Subject: Frame for a 15-inch long-range quadcopter

Hello,

We build long-range FPV quadcopters for survey and search crews, and need a bare frame to fit out with our own motors, electronics and battery. We expect to take 1,000 a year and would like to pay about €120 each.

It flies 15-inch (381 mm) propellers on a 680 mm diagonal wheelbase. Keep the blades at least 15 mm from each other and from the body. Each motor pulls up to 70 N. They are up to 50 mm across and mount with four M4 screws on a 25 to 30 mm circle. All-up mass is 5 kg, of which the frame may be 730 g.

The battery weighs up to 2.7 kg and measures about 210 by 90 by 65 mm. Crews change it in the field and hold it with 20 mm straps.

The flight electronics are a stack up to 27 mm tall, on M3 screws in a 30.5 mm square. The video transmitter uses M3 on 30.5 mm, or M2 on 25.5 or 20 mm. The camera is 19 mm wide, has M2 screws in its sides and must tilt from 0 to 40 degrees. There are two video antennas on SMA bulkhead sockets, and a receiver antenna that is either a 3 mm T or a 4.5 mm sleeve. Antennas get knocked in every rough landing and shouldn't break their mounting.

The craft lands on its belly, on wet grass and gravel. Arms do get broken. A crew must be able to change one with hand keys, without disturbing the electronics, and we want few kinds of spare.

We stock frames assembled, in boxes 700 by 700 by 65 mm inside.

Regards,
Purchasing

**Design reasoning**

**What the thrust and the pack ask for**

Four motors at 70 N give 280 N on a 5 kg craft. At full thrust the 2.7 kg pack therefore presses on its seat with 280 × 2.7 / 5 = 151 N. The other governing case is one arm as a cantilever with 70 N at its motor. I ignore the relief from the motor's own inertia, so the arm stresses below are on the high side.

**Placing four 381 mm discs round a long body**

A square layout on a 680 mm diagonal puts the motors 481 mm apart. That leaves 100 mm between the left and right discs, and the nose is about 98 mm wide, so it loses.

I widen the layout and shorten it. The front motors stand 534 mm apart, the rear ones 540 mm, and front to rear is 417 mm. The side discs then clear each other by 417 − 381 = 36 mm. The closest part of the body, the edge of the clamp plate over the front arm, is 19 mm from the disc in plan.

**Where the pack goes**

At 65 mm tall the pack can't go inside a 65 mm box height. Slung below, it would take the landings. It goes on top, near the thrust centre, which is 92.5 mm behind the electronics stack. There it lies over two side standoffs and one on the centre line. The top plate is flat from just behind the nose to the tail, so the pack can slide to balance the craft. The seven screws in that area are countersunk flush, and the long windows, of about 50 to 70 mm, pass 20 mm straps.

**Arms: flat sheet or tube**

A 16 mm carbon tube with a 1 mm wall would weigh about 22 g over 300 mm (47 mm² × 300 mm × 1.55 g/cm³). It is much lighter than a flat arm. But each tube needs a motor mount and root clamps, and the price aim decides against those extra pieces. A single cross cut from one sheet has no joints, but one broken arm would scrap it.

I choose four separate flat arms in 7 mm carbon-epoxy sheet, with 60% of the core fibres along the arm, and leave their mass to the check below. The sheet is rated at 500 MPa and 55 GPa.

- **Rear arm:** the lever from motor to clamp edge is 298 mm, so the moment is 70 × 0.298 = 20.9 N m. The arm is about 38.5 mm wide there, which gives 20.9 / (38.5 × 7² / 6) = 66 MPa.
- **Front arm:** the worst section is 197 mm from the motor and 32 mm wide, at about 53 MPa.

Stiffness sets the thickness. With a mean second moment of 1,000 mm⁴, the rear motor rises 70 × 298³ / (3 × 55,000 × 1,000) = 11 mm. In 5 mm sheet it would rise 31 mm.

The arms are flat and their holes go straight through, so one front arm and one rear arm serve both sides when turned over. That makes two kinds of spare. The pointed tip reaches 49 mm past the motor axis, while the motor's radius is 25 mm, so a knock on the arm's end meets the tip before the motor.

**Gripping the roots**

The roots lie between a full-length 2.5 mm bottom plate and a short 2 mm clamp plate. Each has an outer screw, a second screw that runs up into a standoff, and a half-round notch on a centre screw shared with its twin. The left and right roots butt there.

The ten M4 screws are class 10.9, tightened to 3 N m. That gives about 3 / (0.167 × 0.004) = 4.5 kN each, and 900 N of grip per face at a friction of 0.2. I estimate 650 N at the busiest screw in full-thrust flight. The margin is modest and depends on the tightening. Below 3 × 650 / 900 = 2.2 N m the joint slips, and a slipping arm could bring the craft down on someone. A plain key in the field can't rule that out, so a hand key preset to 3 N m goes in the box with each frame.

The roots stop short of the middle, which leaves room for the stack screws' heads. Diagonal slots in the bottom plate let a key reach them.

**Electronics, camera and antennas**

The deck-to-ceiling height is 40 mm. Between the stack's press nuts and its lock nuts, 30.5 mm is left for boards. Nose and tail have no clamp plate or arms under them, so their bays are 49 mm high. The rear bay carries all three transmitter patterns, and four 14 mm posts stand on its 30.5 mm square.

Two 2 mm carbon plates wall the nose. Between them a PETG cradle holds the camera by its side screws. It is stiff, so that the rotors don't shake the picture.

The antenna mount has to give when it is struck, so it is TPU. It pushes over the two tail standoffs and is squeezed between the plates.

A 2.5 mm skid under the nose takes the wear. The screw heads under the floor stand 2.2 mm proud, so they sit 0.3 mm above the skid's face. The tail has no skid: it rests on its two screw heads, which will wear. It must get a skid of its own, on countersunk screws, before release.

**How it is made at 1,000 a year**

- **Carbon pieces:** routed from cured sheet, with no lay-up moulds to pay for. Inside corners are at least 1.6 mm in radius in the arms and 1.1 mm in the thinner plates, to suit 3 and 2 mm cutters. Only the top plate needs a second set-up, for its blind pockets underneath.
- **Standoffs and posts:** turned from 6061-T6 bar, tapped and black anodised. One profile in three lengths (40, 49 and 52 mm) serves the whole frame.
- **Cradle:** printed on its foot.
- **Antenna mount:** injection moulded, as our printers don't take TPU. The mould needs a core and two side slides, so the shape has 0.5 degrees of draft and is open below and behind.
- **Bought:** screws, press nuts, lock nuts, brass inserts and the preset key, which isn't in the model's parts list yet.

**Leads**

Motor leads run along the arms and enter between the standoffs. The battery lead drops through a window in the top plate. Two coaxial leads pass under an arch in the antenna mount.

**Assembly and changing an arm**

Posts and cradle go on the bottom plate first. The clamp plate, with its nuts and stack screws, is joined to it by the two centre screws, left one turn loose. Each arm slides into that fork until its notch seats. Then come the short standoffs, and all ten joint screws are tightened crosswise. Nose cage, long standoffs, tail mount, skid and top plate follow. Every screw takes removable threadlocker.

To change an arm, the crew unbolts the motor, takes out the arm's two own screws from below, loosens the others by a turn and pulls it out sideways. Once the new arm is seated, all ten joint screws are tightened with the preset key. The top plate and the electronics stay in place. With the top plate on, the standoffs let the two gripping plates spread only by flexing, so the arm may be a tight pull.

**Check against the brief**

- **Wheelbase 680 mm:** met, on both diagonals.
- **Blade clearance 15 mm:** met, 19 mm to the body and 36 mm between discs.
- **70 N per motor:** arms met by calculation, 66 MPa at worst against 500 MPa. Grip of the root joint: to be tested.
- **Frame mass 730 g:** missed. I estimate 915 g, about 770 g of it carbon. The solid arms alone are half the total, and the long body adds to it. Unless the other equipment is lighter, the craft comes to about 5.2 kg instead of 5 kg. The flat arms must become 16 mm tubes: four take 88 g in place of some 457 g, which leaves about 184 g for motor mounts, root clamps and the tail's skid within the 730 g. They are 9 mm deeper than the sheet, so the deck-to-ceiling height must give up 5 mm to fit the box (59 + 9 − 5 = 63 mm), with stack screws cut to 36 mm. These leave 27.5 mm for boards and end 1 mm past their lock nuts and 1 mm under the top plate, so the plate's sag, strength, grip, the key's setting, the root clamps' height and price must be worked out anew.
- **Battery:** met for seat and straps. The plate narrows to about 64 mm under the rear of the pack, which overhangs it there by 13 mm a side. The plate under 151 N: to be tested.
- **Motor, stack and transmitter patterns:** met, with motor slots from the 25 to the 30 mm circle and 30.5 mm of stack height against 27 mm.
- **Camera:** width met, with 19.4 mm between the ears. Tilt is clear for a 19 mm square body; long lenses are to be tested.
- **Antennas:** both sockets and both receiver types are seated. Survival in rough landings: to be tested. The mount's thick roof on thin walls may show sink marks.
- **Wet grass and gravel:** open until the tail has its skid, within the same 730 g; then to be tested.
- **Arm change and spares:** spares met, with two kinds of arm. All the joint screws are reached with hand keys from below, but pulling an arm out with the top plate on is to be tested, and the loosened screws need fresh threadlocker.
- **Box 700 by 700 by 65 mm:** met, about 565 by 630 by 59 mm over screw heads and arm tips. The preset key lies beside the body, between two arms.
- **Price €120:** not costed. Flat routed sheet, arms that serve both sides and one standoff profile serve it. The preset key adds to the cost.

The model that follows still has flat arms and no tail skid. I won't release it until it has tube arms, as the frame is too heavy, and a skid under its tail.

design.py (build123d, millimetres) builds the pieces and their assembly, and ends with product, the parts list, where each made piece names the folder of its shop programs. Its other words: bodies: what moves as one, the first standing still; joins: how the copies of a body hold; joints: a tree, each at 0 in the pose drawn; order: each copy with the way it comes from, and how far; part_of: the larger machine; carries: the load of its use; yearly: how many are made in a year; spec: the ratings, loads, sizes and flows of such a product; tools: tool points with their payload.

FILE: design.py
"""15-inch long-range FPV quadcopter frame, sold bare: no motors, boards or battery.

The origin lies under the middle of the board stack; x runs to the tail, z up.
An outline is a list of corners (x, y) or (x, y, radius).
"""
import math

from build123d import *


# Materials
CARBON = "3K carbon-epoxy sheet, 500 MPa, 55 GPa"  # what the flat pieces are cut from; 1.55 g/cm3
PLATE_LAYUP = "woven faces, core in equal parts at 0, 45, -45 and 90 deg"  # 0 is the piece's x
ARM_LAYUP = "woven faces, core 60 percent at 0, 30 at 45 and -45, 10 at 90 deg"
LAMINATE = "phenolic laminate"  # the shop's nearest grade to that carbon sheet, for cutting only: a frame of it would not fly
RIGID = "PETG"  # the camera's cradle is stiff, so that the rotors don't shake the camera
SOFT = "TPU"  # 95 Shore A; moulded, as the shop's printers don't take it
ALUMINIUM = "aluminium 6061-T6"

# Sheet and heights
PLATE = 2.5
THIN = 2
ARM = 7
INSIDE = 40
BOTTOM_Z = PLATE  # the skid lies under the bottom plate
FLOOR_Z = BOTTOM_Z + PLATE
CLAMP_Z = FLOOR_Z + ARM
DECK_Z = CLAMP_Z + THIN
CEILING_Z = DECK_Z + INSIDE
TOP_Z = CEILING_Z + PLATE
CORNER = 1.6  # least inside radius of a routed outline
PAST = 40  # how far a cutting body runs past a piece

# Holes and fasteners
M2_CLEAR, M3_CLEAR, M4_CLEAR = 2.2, 3.2, 4.2
M4_CLOSE = 4.1  # the arm joint's holes
M3, M4 = 3, 4
PITCH = {M3: 0.5, M4: 0.7}
TAP_DRILL = {d: d - pitch for d, pitch in PITCH.items()}
FLAT_HEAD, SINK_RIM = 8, 0.3  # head of DIN 7991 M4: across, and its upright rim
SINK_D = FLAT_HEAD + 2 * SINK_RIM  # the heads lie flush, under the battery and under the skid
BUTTON_HEAD = {M3: (5.7, 1.65), M4: (7.6, 2.2)}  # ISO 7380: across, high
KEY = {M3: 2, M4: 2.5}
PRESS_NUT = {M3: (6, 1.5, 4.2), M4: (8, 2, 5.5)}  # flange across, flange high, drilled hole
PRESS_SHANK = 1.8
PRESS_TIGHT = 0.08  # the knurl is 0.3 larger than the hole and cuts into it; drawn plain
LOCK_NUT = (5.5, 2.4, 4)  # ISO 10511 M3: across flats, hexagon high, high in all
INSERT = (4, 4)  # heat-set M3: across, long
SHORT_SCREW, END_SCREW, SKID_SCREW, ARM_SCREW, THROUGH_SCREW, STACK_SCREW = 6, 8, 10, 14, 18, 40  # lengths
LOCK_NUT_Z = 46

# Motor axes and arms
WHEELBASE = 680
FRONT_MOTOR = (-116, 267)
REAR_MOTOR_X = 301
REAR_MOTOR = (REAR_MOTOR_X, math.sqrt(WHEELBASE**2 - (REAR_MOTOR_X - FRONT_MOTOR[0]) ** 2) - FRONT_MOTOR[1])
FRONT_ANGLE, REAR_ANGLE = 105.5, 44  # from the tail
MOTOR_CIRCLES = (25, 30)  # motor face: 4 x M4 on 25 and on 30
MOTOR_SLOT = 4.4
MOTOR_HOLE = 13
# Along and across the arm from the motor axis; +y is the pad's straight flank
PAD = [(-22, 11.3, 6), (-16.5, 16.5), (-7.5, 19), (-3, 15.5), (3, 15.5), (7.5, 19.5), (40.5, 9.5), (49.5, -4.5, 0.8), (24, -8),
       (20, -17.5), (8.5, -20), (3, -16), (-2, -16), (-7, -20), (-16, -17.5), (-22.5, -11.2, 14)]
PAD_WINDOW = [(19, 9.8), (33.5, 6.5), (37.5, 0.3), (23, 0)]
FRONT_WAIST = [(-135, -11, 200), (-122, 13.3, 200)]
FRONT_ROOT_X, REAR_ROOT_X = -57, 56  # the centre screws
BUTT, NOTCH_LEAD = 13, 0.5  # left and right root butt over this width, round the centre screw; the radius at the mouth of its notch
# Solid roots, in the frame's plan, from the stepped flank round to the straight one
FRONT_ROOT = [(-50.5, 80), (-46.5, 79), (-44, 73), (-28.5, 43),
              (-32, 41), (-49, 50, 6), (FRONT_ROOT_X + BUTT / 2, 0, 0.5), (FRONT_ROOT_X - BUTT / 2, 0, 0.5), (-68, 25, 10), (-84, 30, 5),
              (-81.5, 70, 20)]
REAR_ROOT = [(62, 66, 100), (30, 40.5),
             (46, 39, 6), (REAR_ROOT_X - BUTT / 2, 0, 0.5), (REAR_ROOT_X + BUTT / 2, 0, 0.5),
             (66, 29, 10), (97, 31, 8), (109, 45, 8), (109, 57.5, 10)]

# Screw places on the far half; the near half mirrors them
ARM_NUTS = [(-47.5, 56), (102, 49.5)]
ROOT_NUTS = [(FRONT_ROOT_X, 0), (REAR_ROOT_X, 0)]
ARM_STANDOFFS = [(-78, 35), (51.5, 38.5)]
NOSE_STANDOFF = (-183, 33.5)
TAIL_STANDOFF = (273.5, 27)
NOSE_PILLAR, TAIL_PILLAR = (-130.5, 0), (129, 0)
STACK = 30.5
ACCESS_D, ACCESS_SQUARE = 12, 46.5  # diagonal slots that give a key to the stack screws: width, and where their outer ends lie
BAY_X = 196.5
BAY_SQUARES = [(46.5, M4_CLEAR), (39, M3_CLEAR), (STACK, M3_CLEAR)]  # side and hole; the pattern repeats along the bay
BAY_STEP = BAY_SQUARES[0][0] / 2
POST_SQUARE = STACK
SMALL_SQUARES = (25.5, 20)  # transmitter faces: 4 x M2 on the standard 25.5 and 20 squares

# Top plate, far half
TOP_OUTLINE = [(-201, 13, 9), (-214, 21, 1), (-211, 41, 20), (-176, 46.5), (-165, 37, 6), (-104, 35, 70), (-83, 47.5), (-71, 48.5), (-59, 38.5, 14),
               (26, 38.5, 14), (47, 53), (63, 50), (70, 40.5, 10), (104, 36, 80), (126, 35.5), (130, 32.5), (231, 32, 40), (248.5, 42.5),
               (287, 33.5, 1), (279, 16.5, 1), (255, 10.5, 4), (251, 0, 8)]
TOP_WINDOWS = [
    ([(-187, 2.5), (-187, 9.5), (-181, 14), (-148, 19.5), (-135, 2.5)], 2),
    ([(-122, 2.5), (-122, 11), (-117, 19), (-101, 21.5), (-91.5, 8), (-94, 2.5)], 3),
    ([(-16, 2.5), (9.5, 18.5), (9.5, 28), (-41.5, 28), (-41.5, 18.5)], 4),
    ([(47.5, 4), (63, 32.5), (79, 23, 30), (106, 21), (119.5, 4)], 2.5),
    ([(131, 21), (181, 20), (187.5, 11), (186, 7), (160, 7), (156.5, 2.5), (148, 2.5)], 2),
    ([(190.5, 16), (194, 22.5), (238, 22.5), (241, 16), (229.5, 2.5), (201.5, 2.5)], 3),
]
TOP_TRIANGLES = [[(-25, 0, 3.5), (-66.5, 25.5, 5)], [(-7, 0, 3.5), (34.5, 25.5, 5)]]

# Clamp plate and bottom plate, far half; the two share their waist and the corners of the lobes over the arm roots
FRONT_LOBE, REAR_LOBE = [(-87, 52), (-82, 60)], [(111, 61), (117.5, 48)]
PLATE_WAIST = [(-43, 69.5), (-25, 36.5, 12), (25, 36.5, 14), (61, 66)]
FRONT_SCALLOP = [(-78, 44, 8), (-61, 46, 8), (-52, 67.5, 4)]  # in the bottom plate, outside the arm's screws
REAR_SCALLOP = [(63, 47, 8), (88, 46, 8), (98, 62, 4)]
CLAMP_OUTLINE = [*FRONT_LOBE, *PLATE_WAIST, *REAR_LOBE, (97, 29, 10), (74, 23, 10)]
BOTTOM_OUTLINE = [(-220, 40.5, 16), (-175, 45.5), (-160, 31.5), (-119, 32), (-112, 38), (-91, 42), *FRONT_LOBE, *FRONT_SCALLOP, *PLATE_WAIST,
                  *REAR_SCALLOP, *REAR_LOBE, (123, 38.5, 3), (163, 34.5), (167, 30), (225, 29.5, 3), (238, 43.5), (279.5, 35.5), (283, 22),
                  (276.5, 16, 4)]  # a notch for the coaxial leads
BOTTOM_WINDOWS = [
    ([(-177, 10), (-177, 19.5), (-152, 21.5), (-150, 15), (-162, 10)], 2),
    ([(-128, 10), (-126, 18.5), (-109, 19.5), (-106, 22), (-92.5, 22), (-100, 4.5), (-116, 4.5), (-119, 8.5)], CORNER),
    ([(-88, 4.5), (-86, 22), (-71, 22), (-67, 4.5)], 3),  # ahead of the roots
    ([(68, 6), (70, 21), (81, 27), (92, 28), (99.5, 21), (91, 6)], 3),
    ([(101.5, 7.5), (110, 23), (122, 23.5), (125.5, 20), (118, 3.5), (104, 3.5)], 2),
    ([(138, 4), (170, 4), (167, 11), (147, 11), (141, 18.5), (132.5, 18.5)], CORNER),
    ([(222.5, 4), (253, 4), (259.5, 19.5), (250, 19.5), (245, 11.5), (226, 11.5)], CORNER),
    ([(258, 4), (272, 4), (272, 10), (263.5, 18)], CORNER),
]
BAY_SLOT, BAY_SLOT_PITCH = (13.5, 5), (17.5, 9)
SKID_OUTLINE = [(-222.5, 42, 14), (-177, 49), (-167, 41),  # a bow round the nose
                (-179, 27.5, 4), (-188.5, 27.5, 4), (-190, 40.5, 4), (-217, 37, 9)]

# Camera cage; heights count from the floor
BAY_HEIGHT = CEILING_Z - FLOOR_Z
CAGE_GAP = 52
CROSS_AT = (-219.5, 8)
CHEEK_OUTLINE = [(-131, 0, 0), (-134, 7.5), (-151.5, 15.5, 2), (-146, 29, 3), (-128.5, 33.5), (-121, BAY_HEIGHT, 1), (-211, BAY_HEIGHT, 1),
                 (-225.8, 21.5, 0.8), (-221.5, 15.8), (-226.5, 11.5, 6), (-226.5, 4, 6), (-221, 0, 4)]
CHEEK_WINDOWS = [
    [(-219.5, 21.5), (-206, 14.5), (-198, 19), (-186, 44), (-208.5, 44)],
    [(-168, 32), (-161, 45), (-144, 45), (-137.5, 41), (-140, 37.5)],
    [(-175.5, 5), (-166, 24), (-157.5, 26), (-162, 13), (-159, 8.8), (-149.5, 7.5), (-151.5, 3.5)],
]
TABS_X, TAB, RELIEF = (-202, -143), (11, 2.3), 2.2  # tabs into the floor
TAB_PLAY = 0.4  # on the length and on the width of a tab's slot, which takes sheet that is up to 0.15 over its thickness
TOP_TAB, TOP_POCKET = 1.1, 1.3  # short tabs into blind pockets under the top plate
PINCH, PINCH_D = 0.15, 8  # spot faces over the nose standoffs: their screws draw the top plate down on the camera plates
CAMERA_GAP = 19.4  # camera face: 19 mm micro camera, M2 side screws
CRADLE_X, CRADLE_FOOT, CRADLE_WALL = (-198, -182), 4.5, 2.5
CRADLE_SCREWS = [(-190, 5), (-190, -5)]
PIVOT, PIVOT_BOSS = (-199, 28), 9  # a driver reaches the camera's screws through the front windows

# Standoffs: aluminium, waisted between two knurled grips
STANDOFF_D, WAIST_D, GRIP, WAIST_RAMP = 8, 6.5, 8, 2.5
STANDOFF_THREAD = 10
POST_D, POST = 6, 14
EDGE_BREAK = 0.3

# Antenna mount, far half: a shell, open below and behind for the mould's core and for fitting the sockets
DRAFT = 0.5  # up and down from the lower edge of the head
SQUEEZE = 0.2  # by which the bores and eyes are smaller than what they grip, and the sleeves taller than the bay
MOUNT_PLAY, LEAD_IN = 0.2, 0.3
MOUNT_SLEEVE = [(292, 0), (292, 10), (279, 16.5), (267, 19.5), (264.5, 23), (264.5, 32), (270, 37.4)]
KNEE = (294.5, 23)  # where leg and lug meet
MOUNT_HEAD = [*MOUNT_SLEEVE, (324, 24.8), (324, 0)]
MOUNT_LEG = [*MOUNT_SLEEVE, (284, 34.1), KNEE, (332, 13.6), (332, 0)]
MOUNT_ROOM = [(293.1, 0), (293.1, 10.7), (279.5, 17.5), (274, 27), (280.3, 33.8), (283.4, 33.1),
              (294, 21.1), (319, 14.8), (322, 11), (335, 7.8), (335, 0)]
SIDE_ROOM = [(289.5, 28.3), KNEE, (324, 15.6), (324, 24), (309, 24), (307.3, 27.4), (290, 31.4)]  # in the head, outside the lug
SLEEVE_ROOM = [(278, 17.9), (267.6, 20.5), (265.6, 23.4), (265.6, 31.5), (270.3, 36.2), (279.2, 34.1), (272.6, 27)]  # from both ends
HEAD_Z, LUG_Z = 26.5, 21
ROOF_X, ROOF_SWEEP, ROOF_SLOPE = 302, 14, 23
BACK_X, BACK_LEAN = 320.5, 6
CORNER_X, CORNER_SWEEP = 344, 48  # chamfer between the head's side and its back
BROW_X, BROW_SLOPE = 293.5, 15
CROWN_Z = TOP_Z + 1  # a flat for the mould's gate
ROOF, SIDE_ROOF, MOUNT_WALL = 4, 2, 1.2
BORE = STANDOFF_D - SQUEEZE  # each sleeve is a tube on two ribs and a web
GROOVE, GROOVE_X = (7, 3), 300
SMA_AT = (8.5, 12.5)
SMA_HOLE, SMA_CHAMFER = 6.5, 0.5  # antenna face: SMA bulkhead socket, 1/4-36; its washer and nut bear on the flat roof
SMA_HEX = (8.1, 2)  # pocket for the socket's 8 mm hexagon: across flats, deep
COAX_PORT = [(280, 0), (280, 12.5), (282.5, 17.5), (294.3, 12), (294.3, 0)]  # an arch under the head
LUG_TIP = [(307.5, HEAD_Z), (307.5, LUG_Z), (320, LUG_Z), (322.5, 16), (327.5, 15.5), (331.5, 11), (330.5, BOTTOM_Z), (334, BOTTOM_Z), (334, HEAD_Z)]
LUG_WINDOW = [(311, 11.5), (311, 17), (317, 19), (319.5, 14.5)]
# Antenna faces: a 4.5 mm dipole sleeve pushes through the front eyes, a 3 mm T antenna clips into the rear ones
LUG_EYES = [((301, 15.5), 7, 4.5, -50, 1.2), ((325, 10.5), 5, 3, 95, 2)]  # centre, mouth, antenna, and the angle and width of the slit
SLIT = 8


def mirrored(places):
    """The places on the far half with their twins on the near half."""
    return [(x, side * y) for x, y in places for side in ((1, -1) if y else (1,))]


def square(side, x=0):
    return mirrored([(x - side / 2, side / 2), (x + side / 2, side / 2)])


def whole(half):
    """A symmetric outline from its far half."""
    return [*half, *((x, -y, *r) for x, y, *r in reversed(half) if y)]


def shape(corners, radius=CORNER):
    """A flat face with rounded corners."""
    with BuildSketch(mode=Mode.PRIVATE) as sketch:
        with BuildLine():
            FilletPolyline([c[:2] for c in corners], radius=[c[2] if len(c) > 2 else radius for c in corners], close=True)
        make_face()
    face = sketch.face()
    return face if face.normal_at().Z > 0 else -face


def windows(halves):
    """Each window on both sides of the centre line."""
    return [shape([(x, side * y, *r) for x, y, *r in corners], radius) for corners, radius in halves for side in (1, -1)]


def on_arm(corners, motor, angle):
    """Places in the frame's plan, measured along and across an arm from its motor axis."""
    c, s = math.cos(math.radians(angle)), math.sin(math.radians(angle))
    return [((x - motor[0]) * c + (y - motor[1]) * s, (y - motor[1]) * c - (x - motor[0]) * s, *r) for x, y, *r in corners]


def flipped(corners):
    return [(x, -y, *r) for x, y, *r in corners]


LONG_STANDOFFS = mirrored([NOSE_STANDOFF, NOSE_PILLAR, TAIL_PILLAR, TAIL_STANDOFF])
TOP_BUTTONS = mirrored([NOSE_STANDOFF, NOSE_PILLAR])
TOP_SINKS = mirrored([*ARM_STANDOFFS, TAIL_PILLAR, TAIL_STANDOFF])
FLOOR_SCREWS = mirrored([NOSE_PILLAR, TAIL_PILLAR, TAIL_STANDOFF])
CLAMP_SCREWS = mirrored([*ARM_NUTS, *ROOT_NUTS])
POSTS = square(POST_SQUARE, BAY_X)
TAB_PLACES = mirrored([(x, (CAGE_GAP + THIN) / 2) for x in TABS_X])


def arm(outline, screws, notch):
    with BuildPart() as part:
        with BuildSketch() as plan:
            add(shape(outline))
            with Locations(notch):
                Circle(M4_CLOSE / 2, mode=Mode.SUBTRACT)
            fillet(plan.vertices().sort_by_distance((*notch, 0))[:2], NOTCH_LEAD)
            add(shape(PAD_WINDOW), mode=Mode.SUBTRACT)
            Circle(MOTOR_HOLE / 2, mode=Mode.SUBTRACT)
            with PolarLocations(sum(MOTOR_CIRCLES) / 4, 4, start_angle=45):
                SlotCenterToCenter((MOTOR_CIRCLES[1] - MOTOR_CIRCLES[0]) / 2, MOTOR_SLOT, mode=Mode.SUBTRACT)
            with Locations(*screws):
                Circle(M4_CLOSE / 2, mode=Mode.SUBTRACT)
        extrude(plan.sketch, ARM)
    return part.part


def make_front_arm():
    """Serves both sides, turned over; the notch in the end of its root seats on the centre screw."""
    place = lambda corners: on_arm(corners, FRONT_MOTOR, FRONT_ANGLE)
    outline = [*PAD, FRONT_WAIST[0], *place(FRONT_ROOT), FRONT_WAIST[1]]
    return arm(outline, place([ARM_NUTS[0], ARM_STANDOFFS[0]]), place(ROOT_NUTS)[0])


def make_rear_arm():
    """As the front arm, with the pad's straight flank toward the tail."""
    place = lambda corners: flipped(on_arm(corners, REAR_MOTOR, REAR_ANGLE))
    return arm([*PAD, *place(REAR_ROOT)], place([ARM_NUTS[1], ARM_STANDOFFS[1]]), place(ROOT_NUTS)[1])


def tab_slots():
    """Slots for the camera plates' tabs; a cross slot at each end clears the tab's square corners."""
    length, width = TAB[0] + TAB_PLAY, THIN + TAB_PLAY
    with BuildSketch(mode=Mode.PRIVATE) as slots:
        with Locations(*TAB_PLACES):
            Rectangle(length, width)
            with GridLocations(length - RELIEF, 0, 2, 1):
                SlotCenterToCenter(width, RELIEF, rotation=90)
    return slots.sketch


def make_bottom_plate():
    near, far = STACK / math.sqrt(2), ACCESS_SQUARE / math.sqrt(2)
    with BuildPart() as part:
        with BuildSketch():
            add(shape(whole(BOTTOM_OUTLINE)))
            add(windows(BOTTOM_WINDOWS), mode=Mode.SUBTRACT)
            with PolarLocations((near + far) / 2, 4, start_angle=45):
                SlotCenterToCenter(far - near, ACCESS_D, mode=Mode.SUBTRACT)
            with Locations((BAY_X, 0)), GridLocations(*BAY_SLOT_PITCH, 2, 2):
                SlotOverall(*BAY_SLOT, mode=Mode.SUBTRACT)
            add(tab_slots(), mode=Mode.SUBTRACT)
            for places, d in [(LONG_STANDOFFS, M4_CLEAR), (CLAMP_SCREWS + mirrored(ARM_STANDOFFS), M4_CLOSE), (CRADLE_SCREWS, M3_CLEAR),
                              *((square(side, BAY_X), M2_CLEAR) for side in SMALL_SQUARES),
                              *((sorted({p for k in (-1, 0, 1) for p in square(side, BAY_X + k * BAY_STEP)}), d) for side, d in BAY_SQUARES)]:
                with Locations(*places):
                    Circle(d / 2, mode=Mode.SUBTRACT)
        extrude(amount=PLATE)
    return part.part


def make_clamp_plate():
    with BuildPart() as part:
        with BuildSketch():
            add(shape(whole(CLAMP_OUTLINE)))
        extrude(amount=THIN)
        for places, d in [(mirrored(ARM_STANDOFFS), M4_CLOSE), (CLAMP_SCREWS, PRESS_NUT[M4][2]), (square(STACK), PRESS_NUT[M3][2])]:
            with Locations(*places):
                Hole(d / 2)
    return part.part


def make_top_plate():
    with BuildPart() as part:
        with BuildSketch():
            add(shape(whole(TOP_OUTLINE)))
            add([*windows(TOP_WINDOWS), *(shape(whole(half)) for half in TOP_TRIANGLES)], mode=Mode.SUBTRACT)
        extrude(amount=PLATE)
        extrude(tab_slots(), TOP_POCKET, mode=Mode.SUBTRACT)
        with BuildSketch():
            with Locations(*mirrored([NOSE_STANDOFF])):
                Circle(PINCH_D / 2)
        extrude(amount=PINCH, mode=Mode.SUBTRACT)
        with Locations(*TOP_BUTTONS):
            Hole(M4_CLEAR / 2)
        with Locations(*((x, y, PLATE) for x, y in TOP_SINKS)):
            CounterSinkHole(M4_CLEAR / 2, SINK_D / 2, counter_sink_angle=90)
    return part.part


def make_nose_skid():
    """Drawn with its countersinks up; it is fitted turned over."""
    with BuildPart() as part:
        with BuildSketch():
            add(shape(whole(SKID_OUTLINE)))
        extrude(amount=PLATE)
        with Locations(*((x, y, PLATE) for x, y in mirrored([NOSE_STANDOFF]))):
            CounterSinkHole(M4_CLEAR / 2, SINK_D / 2, counter_sink_angle=90)
    return part.part


def make_camera_plate():
    """Drawn flat: y is the height over the floor."""
    with BuildPart() as part:
        with BuildSketch():
            add(shape(CHEEK_OUTLINE))
            with Locations(*((x, 0) for x in TABS_X)):
                Rectangle(*TAB, align=(Align.CENTER, Align.MAX))
            with Locations(*((x, BAY_HEIGHT) for x in TABS_X)):
                Rectangle(TAB[0], TOP_TAB, align=(Align.CENTER, Align.MIN))
            # Reliefs at the tabs' roots let the shoulders seat
            with Locations(*((x + side * (TAB[0] + RELIEF) / 2, y) for x in TABS_X for side in (1, -1) for y in (0, BAY_HEIGHT))):
                Circle(RELIEF / 2, mode=Mode.SUBTRACT)
            add([shape(corners) for corners in CHEEK_WINDOWS], mode=Mode.SUBTRACT)
        extrude(amount=THIN)
        with Locations(CROSS_AT):
            Hole(M4_CLEAR / 2)
    return part.part


def standoff(length):
    r, w = STANDOFF_D / 2, WAIST_D / 2
    half = [(TAP_DRILL[M4] / 2, STANDOFF_THREAD), (M4 / 2, STANDOFF_THREAD), (M4 / 2, 0), (r - EDGE_BREAK, 0), (r, EDGE_BREAK), (r, GRIP), (w, GRIP + WAIST_RAMP)]
    with BuildPart() as part:
        with BuildSketch(Plane.XZ):
            Polygon(*half, *((x, length - z) for x, z in reversed(half)), align=None)
        revolve(axis=Axis.Z)
    return part.part


def make_short_standoff():
    return standoff(INSIDE)


def make_long_standoff():
    return standoff(BAY_HEIGHT)


def make_cross_standoff():
    return standoff(CAGE_GAP)


def make_board_post():
    with BuildPart() as part:
        Cylinder(POST_D / 2, POST, align=(Align.CENTER, Align.CENTER, Align.MIN))
        chamfer(part.edges().filter_by(GeomType.CIRCLE), EDGE_BREAK)
        Hole(M3 / 2)
    return part.part


def make_camera_cradle():
    """Two ears that take a 19 mm camera between them, on a foot with two inserts."""
    front, back = CRADLE_X
    with BuildPart() as part:
        with BuildSketch(Plane.XZ):
            with BuildLine():
                Polyline((front, CRADLE_FOOT), (front, 0), (back, 0), (back, CRADLE_FOOT))
                CenterArc(PIVOT, PIVOT_BOSS / 2, 0, 200)
            make_hull()
            with Locations(PIVOT):
                Circle(M2_CLEAR / 2, mode=Mode.SUBTRACT)
        extrude(amount=CAMERA_GAP / 2 + CRADLE_WALL, both=True)
        with Locations((PIVOT[0], 0, CRADLE_FOOT)):
            Box(PAST, CAMERA_GAP, PAST, align=(Align.CENTER, Align.CENTER, Align.MIN), mode=Mode.SUBTRACT)
        with Locations(*CRADLE_SCREWS):
            Hole(INSERT[0] / 2)
    return part.part


def swept(x, lean, sweep=ROOF_SWEEP):
    """A facet of the antenna mount's far half, which crosses the centre line at x, level with the top plate."""
    return Plane(Location((x, 0, TOP_Z)) * Rot(Z=sweep) * Rot(Y=lean))


def back_facets():
    return swept(BACK_X, 90 + BACK_LEAN), swept(CORNER_X, 90 + BACK_LEAN, CORNER_SWEEP)


def drafted(corners, z, height):
    """A prism that narrows by the mould's draft away from z."""
    with BuildPart(mode=Mode.PRIVATE) as prism:
        with BuildSketch(Plane.XY.offset(z)):
            add(shape(corners, 0))
        extrude(amount=height)
        draft(prism.faces().filter_by(Axis.Z, reverse=True), Plane.XY.offset(z), math.copysign(DRAFT, height))
    return prism.part


def sleeve(z, height):
    """The tube round a tail standoff, before it is bored; it narrows away from z."""
    with BuildPart(mode=Mode.PRIVATE) as tube:
        with BuildSketch(Plane.XY.offset(z)):
            with Locations(TAIL_STANDOFF):
                Circle(BORE / 2 + MOUNT_WALL)
        extrude(amount=height, taper=DRAFT)
    return tube.part


def mount_room():
    """The hollows of the antenna mount's far half that are open below."""
    ceiling = swept(ROOF_X, ROOF_SLOPE).offset(-ROOF)
    with BuildPart(mode=Mode.PRIVATE) as room:
        add([drafted(whole(MOUNT_ROOM), BOTTOM_Z, TOP_Z), drafted(SLEEVE_ROOM, BOTTOM_Z, HEAD_Z - BOTTOM_Z)])
        for plane in (Plane.XZ, Plane.XY.offset(CEILING_Z - MOUNT_WALL), ceiling):
            split(bisect_by=plane, keep=Keep.BOTTOM)
        add(drafted(SIDE_ROOM, HEAD_Z, TOP_Z - SIDE_ROOF - HEAD_Z))
        split(bisect_by=ceiling.offset(ROOF - SIDE_ROOF), keep=Keep.BOTTOM)
        add(sleeve(CEILING_Z, -CEILING_Z), mode=Mode.SUBTRACT)
        # Pocket that keeps the socket from turning; one flat lies along the lug
        with BuildSketch(ceiling):
            with Locations(SMA_AT):
                RegularPolygon(SMA_HEX[0] / 2, 6, major_radius=False, rotation=-2 * ROOF_SWEEP)
        extrude(amount=SMA_HEX[1])
    return room.part


def lug_openings():
    """Seen from the side: the lug's tip, its window and the slits of its eyes."""
    with BuildSketch(mode=Mode.PRIVATE) as openings:
        add([shape(LUG_TIP, 0), shape(LUG_WINDOW, 1)])
        for centre, _, _, angle, width in LUG_EYES:
            with Locations(Location(centre, angle)):
                Rectangle(SLIT, width, align=(Align.MIN, Align.CENTER))
    return Plane.XZ * openings.sketch


def make_antenna_mount():
    """Pushed over the tail standoffs and squeezed between the plates; two SMA sockets in its roof, and two lugs for the receiver's antenna."""
    roof, span = swept(ROOF_X, ROOF_SLOPE), 2 * MOUNT_SLEEVE[-1][1]
    low, high = FLOOR_Z - SQUEEZE / 2, CEILING_Z + SQUEEZE / 2
    with BuildPart() as part:
        # Head, with its swept roof, leaning back and chamfered corner; leg and lug under it
        add(drafted(whole(MOUNT_HEAD), HEAD_Z, PAST))
        for plane in (roof, *back_facets()):
            split(bisect_by=plane, keep=Keep.BOTTOM)
        add(drafted(whole(MOUNT_LEG), HEAD_Z, BOTTOM_Z - HEAD_Z))
        split(bisect_by=Plane.XZ, keep=Keep.BOTTOM)
        add(mount_room(), mode=Mode.SUBTRACT)
        web = HEAD_Z + MOUNT_WALL
        add(drafted(SLEEVE_ROOM, TOP_Z, web - TOP_Z) - sleeve(web, PAST), mode=Mode.SUBTRACT)
        # Bore for the standoff, which it grips at both knurls
        x, y = TAIL_STANDOFF
        with BuildSketch(Plane.XZ.shift_origin((x, 0, 0)).offset(-y)):
            half = [(0, low), (BORE / 2 + LEAD_IN, low), (BORE / 2, low + LEAD_IN)]
            Polygon(*half, *((r, low + high - z) for r, z in reversed(half)), align=None)
        revolve(axis=Axis((x, y, 0), (0, 0, 1)), mode=Mode.SUBTRACT)
        # Hole for the socket
        with Locations(roof), Locations(SMA_AT):
            CounterSinkHole(SMA_HOLE / 2, SMA_HOLE / 2 + SMA_CHAMFER, depth=ROOF, counter_sink_angle=90)
        # Openings of the lug; its eyes flare outward
        extrude(lug_openings(), KNEE[1], both=True, mode=Mode.SUBTRACT)
        (x0, y0), (x1, y1) = KNEE, MOUNT_LEG[-2]
        for (x, z), mouth, antenna, *_ in LUG_EYES:
            with Locations(Plane((x, y0 + (y1 - y0) * (x - x0) / (x1 - x0), z), z_dir=(0, 1, 0))):
                CounterSinkHole((antenna - SQUEEZE) / 2, mouth / 2, depth=SLIT, counter_sink_angle=90)
        mirror(about=Plane.XZ)
        # Flat top, brow and crown
        rise = PAST * math.tan(math.radians(BROW_SLOPE))
        brow = shape([(BROW_X - PAST, TOP_Z), (BROW_X, TOP_Z), (BROW_X + PAST, TOP_Z + rise), (BROW_X - PAST, TOP_Z + PAST)], 0)
        extrude(Plane.XZ * brow, span, both=True, mode=Mode.SUBTRACT)
        split(bisect_by=Plane.XY.offset(CROWN_Z), keep=Keep.BOTTOM)
        # Groove down the middle of the roof
        with Locations(Location((GROOVE_X, 0, CROWN_Z), (0, ROOF_SLOPE, 0))):
            Box(PAST, GROOVE[0], 2 * GROOVE[1], align=(Align.MIN, Align.CENTER, Align.CENTER), mode=Mode.SUBTRACT)
        # Arch for the coaxial leads
        add(drafted(whole(COAX_PORT), 0, HEAD_Z), mode=Mode.SUBTRACT)
        # Rebates for the ends of both plates
        for outline, z in ((TOP_OUTLINE, high), (BOTTOM_OUTLINE, low - PLATE)):
            end = [c[:2] for c in outline if c[0] > MOUNT_SLEEVE[-1][0]]
            (x0, y0), (x1, y1) = sorted(end, key=lambda c: -c[1])[:2]
            with BuildSketch(Plane.XY.offset(z)):
                along = lambda y: x0 + (x1 - x0) * (y - y0) / (y1 - y0) + MOUNT_PLAY
                add(shape(whole([(BAY_X, span), (along(span), span), (along(y1), y1)]), 0))
            extrude(amount=PLATE, mode=Mode.SUBTRACT)
    return part.part


# Bought parts: a screw's origin is on the face that bears (a countersunk one's on its top), and its shank points down
def make_button_screw(d, length):
    across, high = BUTTON_HEAD[d]
    rim, crown = (across / 2, 0.15 * high), (0.42 * d + 0.1, high)
    with BuildPart() as part:
        with BuildSketch(Plane.XZ):
            with BuildLine():
                Polyline(crown, (0, high), (0, -length), (d / 2 - EDGE_BREAK, -length), (d / 2, EDGE_BREAK - length), (d / 2, 0), (across / 2, 0), rim)
                RadiusArc(rim, crown, -0.55 * across)
            make_face()
        revolve(axis=Axis.Z)
        with BuildSketch(Plane.XY.offset(high)):
            RegularPolygon(KEY[d] / 2, 6, major_radius=False)
        extrude(amount=-0.6 * high, mode=Mode.SUBTRACT)
    return part.part


def make_countersunk_screw(length):
    head = [(M4 / 2, (M4 - SINK_D) / 2), (FLAT_HEAD / 2, -SINK_RIM), (FLAT_HEAD / 2, 0), (0, 0)]
    with BuildPart() as part:
        with BuildSketch(Plane.XZ):
            Polygon((0, -length), (M4 / 2 - EDGE_BREAK, -length), (M4 / 2, EDGE_BREAK - length), *head, align=None)
        revolve(axis=Axis.Z)
        with BuildSketch():
            RegularPolygon(KEY[M4] / 2, 6, major_radius=False)
        extrude(amount=-0.55 * KEY[M4], mode=Mode.SUBTRACT)
    return part.part


def make_press_nut(d):
    across, high, hole = PRESS_NUT[d]
    with BuildPart() as part:
        Cylinder(across / 2, high, align=(Align.CENTER, Align.CENTER, Align.MIN))
        Cylinder((hole + PRESS_TIGHT) / 2, PRESS_SHANK, align=(Align.CENTER, Align.CENTER, Align.MAX))
        Hole(d / 2)
    return part.part


def make_lock_nut():
    flats, hexagon, high = LOCK_NUT
    with BuildPart() as part:
        with BuildSketch():
            RegularPolygon(flats / 2, 6, major_radius=False)
        extrude(amount=hexagon)
        Cylinder(flats / 2 - 0.15, high, align=(Align.CENTER, Align.CENTER, Align.MIN))
        fillet(part.edges().sort_by(Axis.Z)[-1], 0.6)
        Hole(M3 / 2)
    return part.part


def make_insert():
    with BuildPart() as part:
        Cylinder(INSERT[0] / 2, INSERT[1], align=(Align.CENTER, Align.CENTER, Align.MAX))
        Hole(M3 / 2)
    return part.part


def upright(places, z):
    return [Location((x, y, z)) for x, y in places]


def inverted(places, z):
    return [Location((x, y, z), (180, 0, 0)) for x, y in places]


def arm_place(motor, angle, side, turned_over):
    return Location((motor[0], side * motor[1], CLAMP_Z if turned_over else FLOOR_Z), (0, 0, side * angle)) * Rot(X=180 * turned_over)


if __name__ == "__main__":
    front_arm, rear_arm, camera_plate = make_front_arm(), make_rear_arm(), make_camera_plate()
    short_standoff, long_standoff, post = make_short_standoff(), make_long_standoff(), make_board_post()
    arm_nut, stack_nut, lock_nut, insert = make_press_nut(M4), make_press_nut(M3), make_lock_nut(), make_insert()
    arm_screw, through_screw, end_screw = (make_button_screw(M4, length) for length in (ARM_SCREW, THROUGH_SCREW, END_SCREW))
    top_screw, skid_screw = make_countersunk_screw(END_SCREW), make_countersunk_screw(SKID_SCREW)
    stack_screw, small_screw = (make_button_screw(M3, length) for length in (STACK_SCREW, SHORT_SCREW))
    cross = lambda y, turn: Location((CROSS_AT[0], y, FLOOR_Z + CROSS_AT[1]), (turn, 0, 0))
    assembly = Compound(children=[
        Location((0, 0, BOTTOM_Z)) * make_bottom_plate(),  # Bottom plate-1
        *[arm_place(FRONT_MOTOR, FRONT_ANGLE, side, side < 0) * front_arm for side in (1, -1)],  # Front arm
        *[arm_place(REAR_MOTOR, REAR_ANGLE, side, side > 0) * rear_arm for side in (1, -1)],  # Rear arm
        Location((0, 0, CLAMP_Z)) * make_clamp_plate(),  # Clamp plate-1
        Location((0, 0, CEILING_Z)) * make_top_plate(),  # Top plate-1
        Location((0, 0, BOTTOM_Z), (180, 0, 0)) * make_nose_skid(),  # Nose skid-1
        *[Location((0, y, FLOOR_Z), (90, 0, 0)) * camera_plate for y in (CAGE_GAP / 2 + THIN, -CAGE_GAP / 2)],  # Camera plate
        Location((0, 0, FLOOR_Z)) * make_camera_cradle(),  # Camera cradle-1
        Location((0, 0, 0)) * make_antenna_mount(),  # Antenna mount-1
        *[place * short_standoff for place in upright(mirrored(ARM_STANDOFFS), DECK_Z)],  # Short standoff
        *[place * long_standoff for place in upright(LONG_STANDOFFS, FLOOR_Z)],  # Long standoff
        cross(CAGE_GAP / 2, 90) * make_cross_standoff(),  # Cross standoff-1
        *[place * post for place in upright(POSTS, FLOOR_Z)],  # Board post
        *[place * arm_nut for place in upright(CLAMP_SCREWS, DECK_Z)],  # Arm nut
        *[place * stack_nut for place in upright(square(STACK), DECK_Z)],  # Stack nut
        *[place * lock_nut for place in upright(square(STACK), LOCK_NUT_Z)],  # Lock nut
        *[place * insert for place in inverted(CRADLE_SCREWS, FLOOR_Z)],  # Insert
        *[place * arm_screw for place in inverted(CLAMP_SCREWS, BOTTOM_Z)],  # Arm screw
        *[place * through_screw for place in inverted(mirrored(ARM_STANDOFFS), BOTTOM_Z)],  # Through screw
        *[place * stack_screw for place in inverted(square(STACK), CLAMP_Z)],  # Stack screw
        *[place * end_screw for place in inverted(FLOOR_SCREWS, BOTTOM_Z)],  # Button screw
        *[cross(side * (CAGE_GAP / 2 + THIN), -90 * side) * end_screw for side in (1, -1)],  # Button screw
        *[place * end_screw for place in upright(TOP_BUTTONS, TOP_Z)],  # Button screw
        *[place * top_screw for place in upright(TOP_SINKS, TOP_Z)],  # Top screw
        *[place * skid_screw for place in inverted(mirrored([NOSE_STANDOFF]), 0)],  # Skid screw
        *[place * small_screw for place in inverted(POSTS + CRADLE_SCREWS, BOTTOM_Z)],  # Small screw
    ])


def copies(name, first, last):
    return [f"{name}-{k}" for k in range(first, last + 1)]


def put(names, way, travel):
    return {"put": names, "from": way, "travel": travel}


def thread(d, z0, z1, male=False):
    return {"male": male, "d": d, "pitch": PITCH[d], "from": [0, 0, z0], "to": [0, 0, z1]}


def routed(folder):
    return {"folder": folder, "material": LAMINATE, "finish": "#333435 plastic"}  # matt carbon weave


def turned(folder, threads):
    return {"folder": folder, "material": ALUMINIUM, "finish": "black anodised", "threads": threads}


def high_tensile(length):
    """Class 10.9, tightened to 3 N m: 4.5 kN each, which holds 900 N on each face of a root by friction; full thrust asks 650 N."""
    return {"bought": f"ISO7380 M4x{length} class 10.9", "finish": "zinc steel"}


def both_ends(length):
    return [thread(M4, 0, STANDOFF_THREAD), thread(M4, length, length - STANDOFF_THREAD)]


def countersunk(length):
    return {"bought": f"DIN 7991 M4x{length} countersunk socket screw", "material": "stainless steel 304", "finish": "stainless steel",
            "threads": [thread(M4, (M4 - SINK_D) / 2, -length, male=True)]}


def press_nut(d):
    return {"bought": f"knurled press nut M{d} for carbon sheet", "material": "stainless steel 303", "finish": "stainless steel",
            "threads": [thread(d, PRESS_NUT[d][1], -PRESS_SHANK)]}


ABOVE, BELOW, FAR, NEAR = [0, 0, 1], [0, 0, -1], [0, 1, 0], [0, -1, 0]
THRUST = 70  # N at each motor
BATTERY_KG = 2.7
FLYING_KG = 5  # with motors, boards and that battery

product = {
    "name": "15-inch FPV quadcopter frame, 680 mm",
    "yearly": 1000,
    "part_of": "FPV quadcopter",
    "pieces": {
        "Bottom plate": routed("bottom_plate"),
        "Front arm": routed("front_arm"),
        "Rear arm": routed("rear_arm"),
        "Clamp plate": routed("clamp_plate"),
        "Top plate": routed("top_plate"),
        "Nose skid": routed("nose_skid"),
        "Camera plate": routed("camera_plate"),
        "Camera cradle": {"folder": "camera_cradle", "material": RIGID, "finish": "#252526 plastic"},
        "Antenna mount": {"folder": "antenna_mount", "material": SOFT, "finish": "#252526 plastic"},
        "Short standoff": turned("short_standoff", both_ends(INSIDE)),
        "Long standoff": turned("long_standoff", both_ends(BAY_HEIGHT)),
        "Cross standoff": turned("cross_standoff", both_ends(CAGE_GAP)),
        "Board post": turned("board_post", [thread(M3, 0, POST)]),
        "Arm nut": press_nut(M4),
        "Stack nut": press_nut(M3),
        "Lock nut": {"bought": "ISO10511 M3", "finish": "stainless steel"},
        "Insert": {"bought": f"INSERT M3x{INSERT[1]}"},
        "Arm screw": high_tensile(ARM_SCREW),
        "Through screw": high_tensile(THROUGH_SCREW),
        "Stack screw": {"bought": f"fully threaded button head socket screw M3x{STACK_SCREW}", "material": "stainless steel 304", "finish": "stainless steel",
                        "threads": [thread(M3, 0, -STACK_SCREW, male=True)]},
        "Button screw": {"bought": f"ISO7380 M4x{END_SCREW}", "finish": "stainless steel"},
        "Top screw": countersunk(END_SCREW),
        "Skid screw": countersunk(SKID_SCREW),
        "Small screw": {"bought": f"ISO7380 M3x{SHORT_SCREW}", "finish": "stainless steel"},
    },
    "bodies": {"frame": ["Bottom plate-1"]},
    "joins": [
        *([nut, "Clamp plate-1", "press"] for nut in copies("Arm nut", 1, 6) + copies("Stack nut", 1, 4)),
        *([insert, "Camera cradle-1", "press"] for insert in copies("Insert", 1, 2)),  # melted in with a hot tip
        *([standoff, "Antenna mount-1", "press"] for standoff in copies("Long standoff", 5, 6)),
    ],
    "joints": [],  # a bare frame: the four rotor axes come with the buyer's motors
    "order": [
        {"put": ["Bottom plate-1"]},
        put(copies("Board post", 1, 4), ABOVE, 20),
        put(copies("Small screw", 1, 4), BELOW, 15),
        {"group": "cradle", "steps": [{"put": ["Camera cradle-1"]}, put(copies("Insert", 1, 2), BELOW, 10)]},
        put(["@cradle"], ABOVE, 20),
        put(copies("Small screw", 5, 6), BELOW, 15),
        {"group": "clamp", "steps": [
            {"put": ["Clamp plate-1"]},
            put(copies("Arm nut", 1, 6) + copies("Stack nut", 1, 4), ABOVE, 10),
            put(copies("Stack screw", 1, 4), BELOW, 45),
        ]},
        put(["@clamp"], ABOVE, 30),
        # The centre screws stay one turn loose, and make a fork of the two plates. One arm at a time slides into it,
        # seats on its centre screw and against its twin, and takes its outer screw; all ten are tightened last
        put(copies("Arm screw", 5, 6), BELOW, 20),
        *(step for k, (name, way) in enumerate([("Front arm-1", FAR), ("Front arm-2", NEAR), ("Rear arm-1", FAR), ("Rear arm-2", NEAR)], 1)
          for step in (put([name], way, 75), put([f"Arm screw-{k}"], BELOW, 20))),
        put(copies("Short standoff", 1, 4), ABOVE, 20),
        put(copies("Through screw", 1, 4), BELOW, 25),
        {"group": "cage", "steps": [
            {"put": ["Cross standoff-1"]},
            put(["Camera plate-1"], FAR, 15),
            put(["Button screw-5"], FAR, 15),
            put(["Camera plate-2"], NEAR, 15),
            put(["Button screw-6"], NEAR, 15),
        ]},
        put(["@cage"], ABOVE, 45),
        put(copies("Long standoff", 1, 4), ABOVE, 55),
        {"group": "tail", "steps": [{"put": ["Antenna mount-1"]}, put(["Long standoff-5"], ABOVE, 55), put(["Long standoff-6"], ABOVE, 55)]},
        put(["@tail"], ABOVE, 20),
        put(copies("Button screw", 1, 4), BELOW, 15),
        put(["Nose skid-1"], BELOW, 15),
        put(copies("Skid screw", 1, 2), BELOW, 15),
        put(copies("Lock nut", 1, 4), ABOVE, 15),
        put(["Top plate-1"], ABOVE, 20),
        put(copies("Button screw", 7, 9) + copies("Top screw", 1, 7), ABOVE, 15),
    ],
    "tools": [{"on": "Top plate-1", "at": [(FRONT_MOTOR[0] + REAR_MOTOR_X) / 2, 0, TOP_Z], "payload_kg": BATTERY_KG}],
    "carries": [{"on": ["Top plate-1"], "newtons": round(4 * THRUST * BATTERY_KG / FLYING_KG)}],  # the battery at full thrust
    "spec": {
        "grams": 730,
        "mates": [["Clamp plate-1", f"holes {STACK}"], *(["Bottom plate-1", f"holes {side}"] for side in (POST_SQUARE, *SMALL_SQUARES))],
        # In flight the four thrusts act together against the battery; here each stands alone
        # Together they put 70 MPa into the arms and the bottom plate, a seventh of what the carbon bears, and lift the rear motors 10 mm
        "loads": [{"on": f"{name}-{k}", "newtons": THRUST, "way": ABOVE, "at": [motor[0], side * motor[1], CLAMP_Z]}
                  for name, motor in (("Front arm", FRONT_MOTOR), ("Rear arm", REAR_MOTOR)) for k, side in ((1, 1), (2, -1))],
    },
}
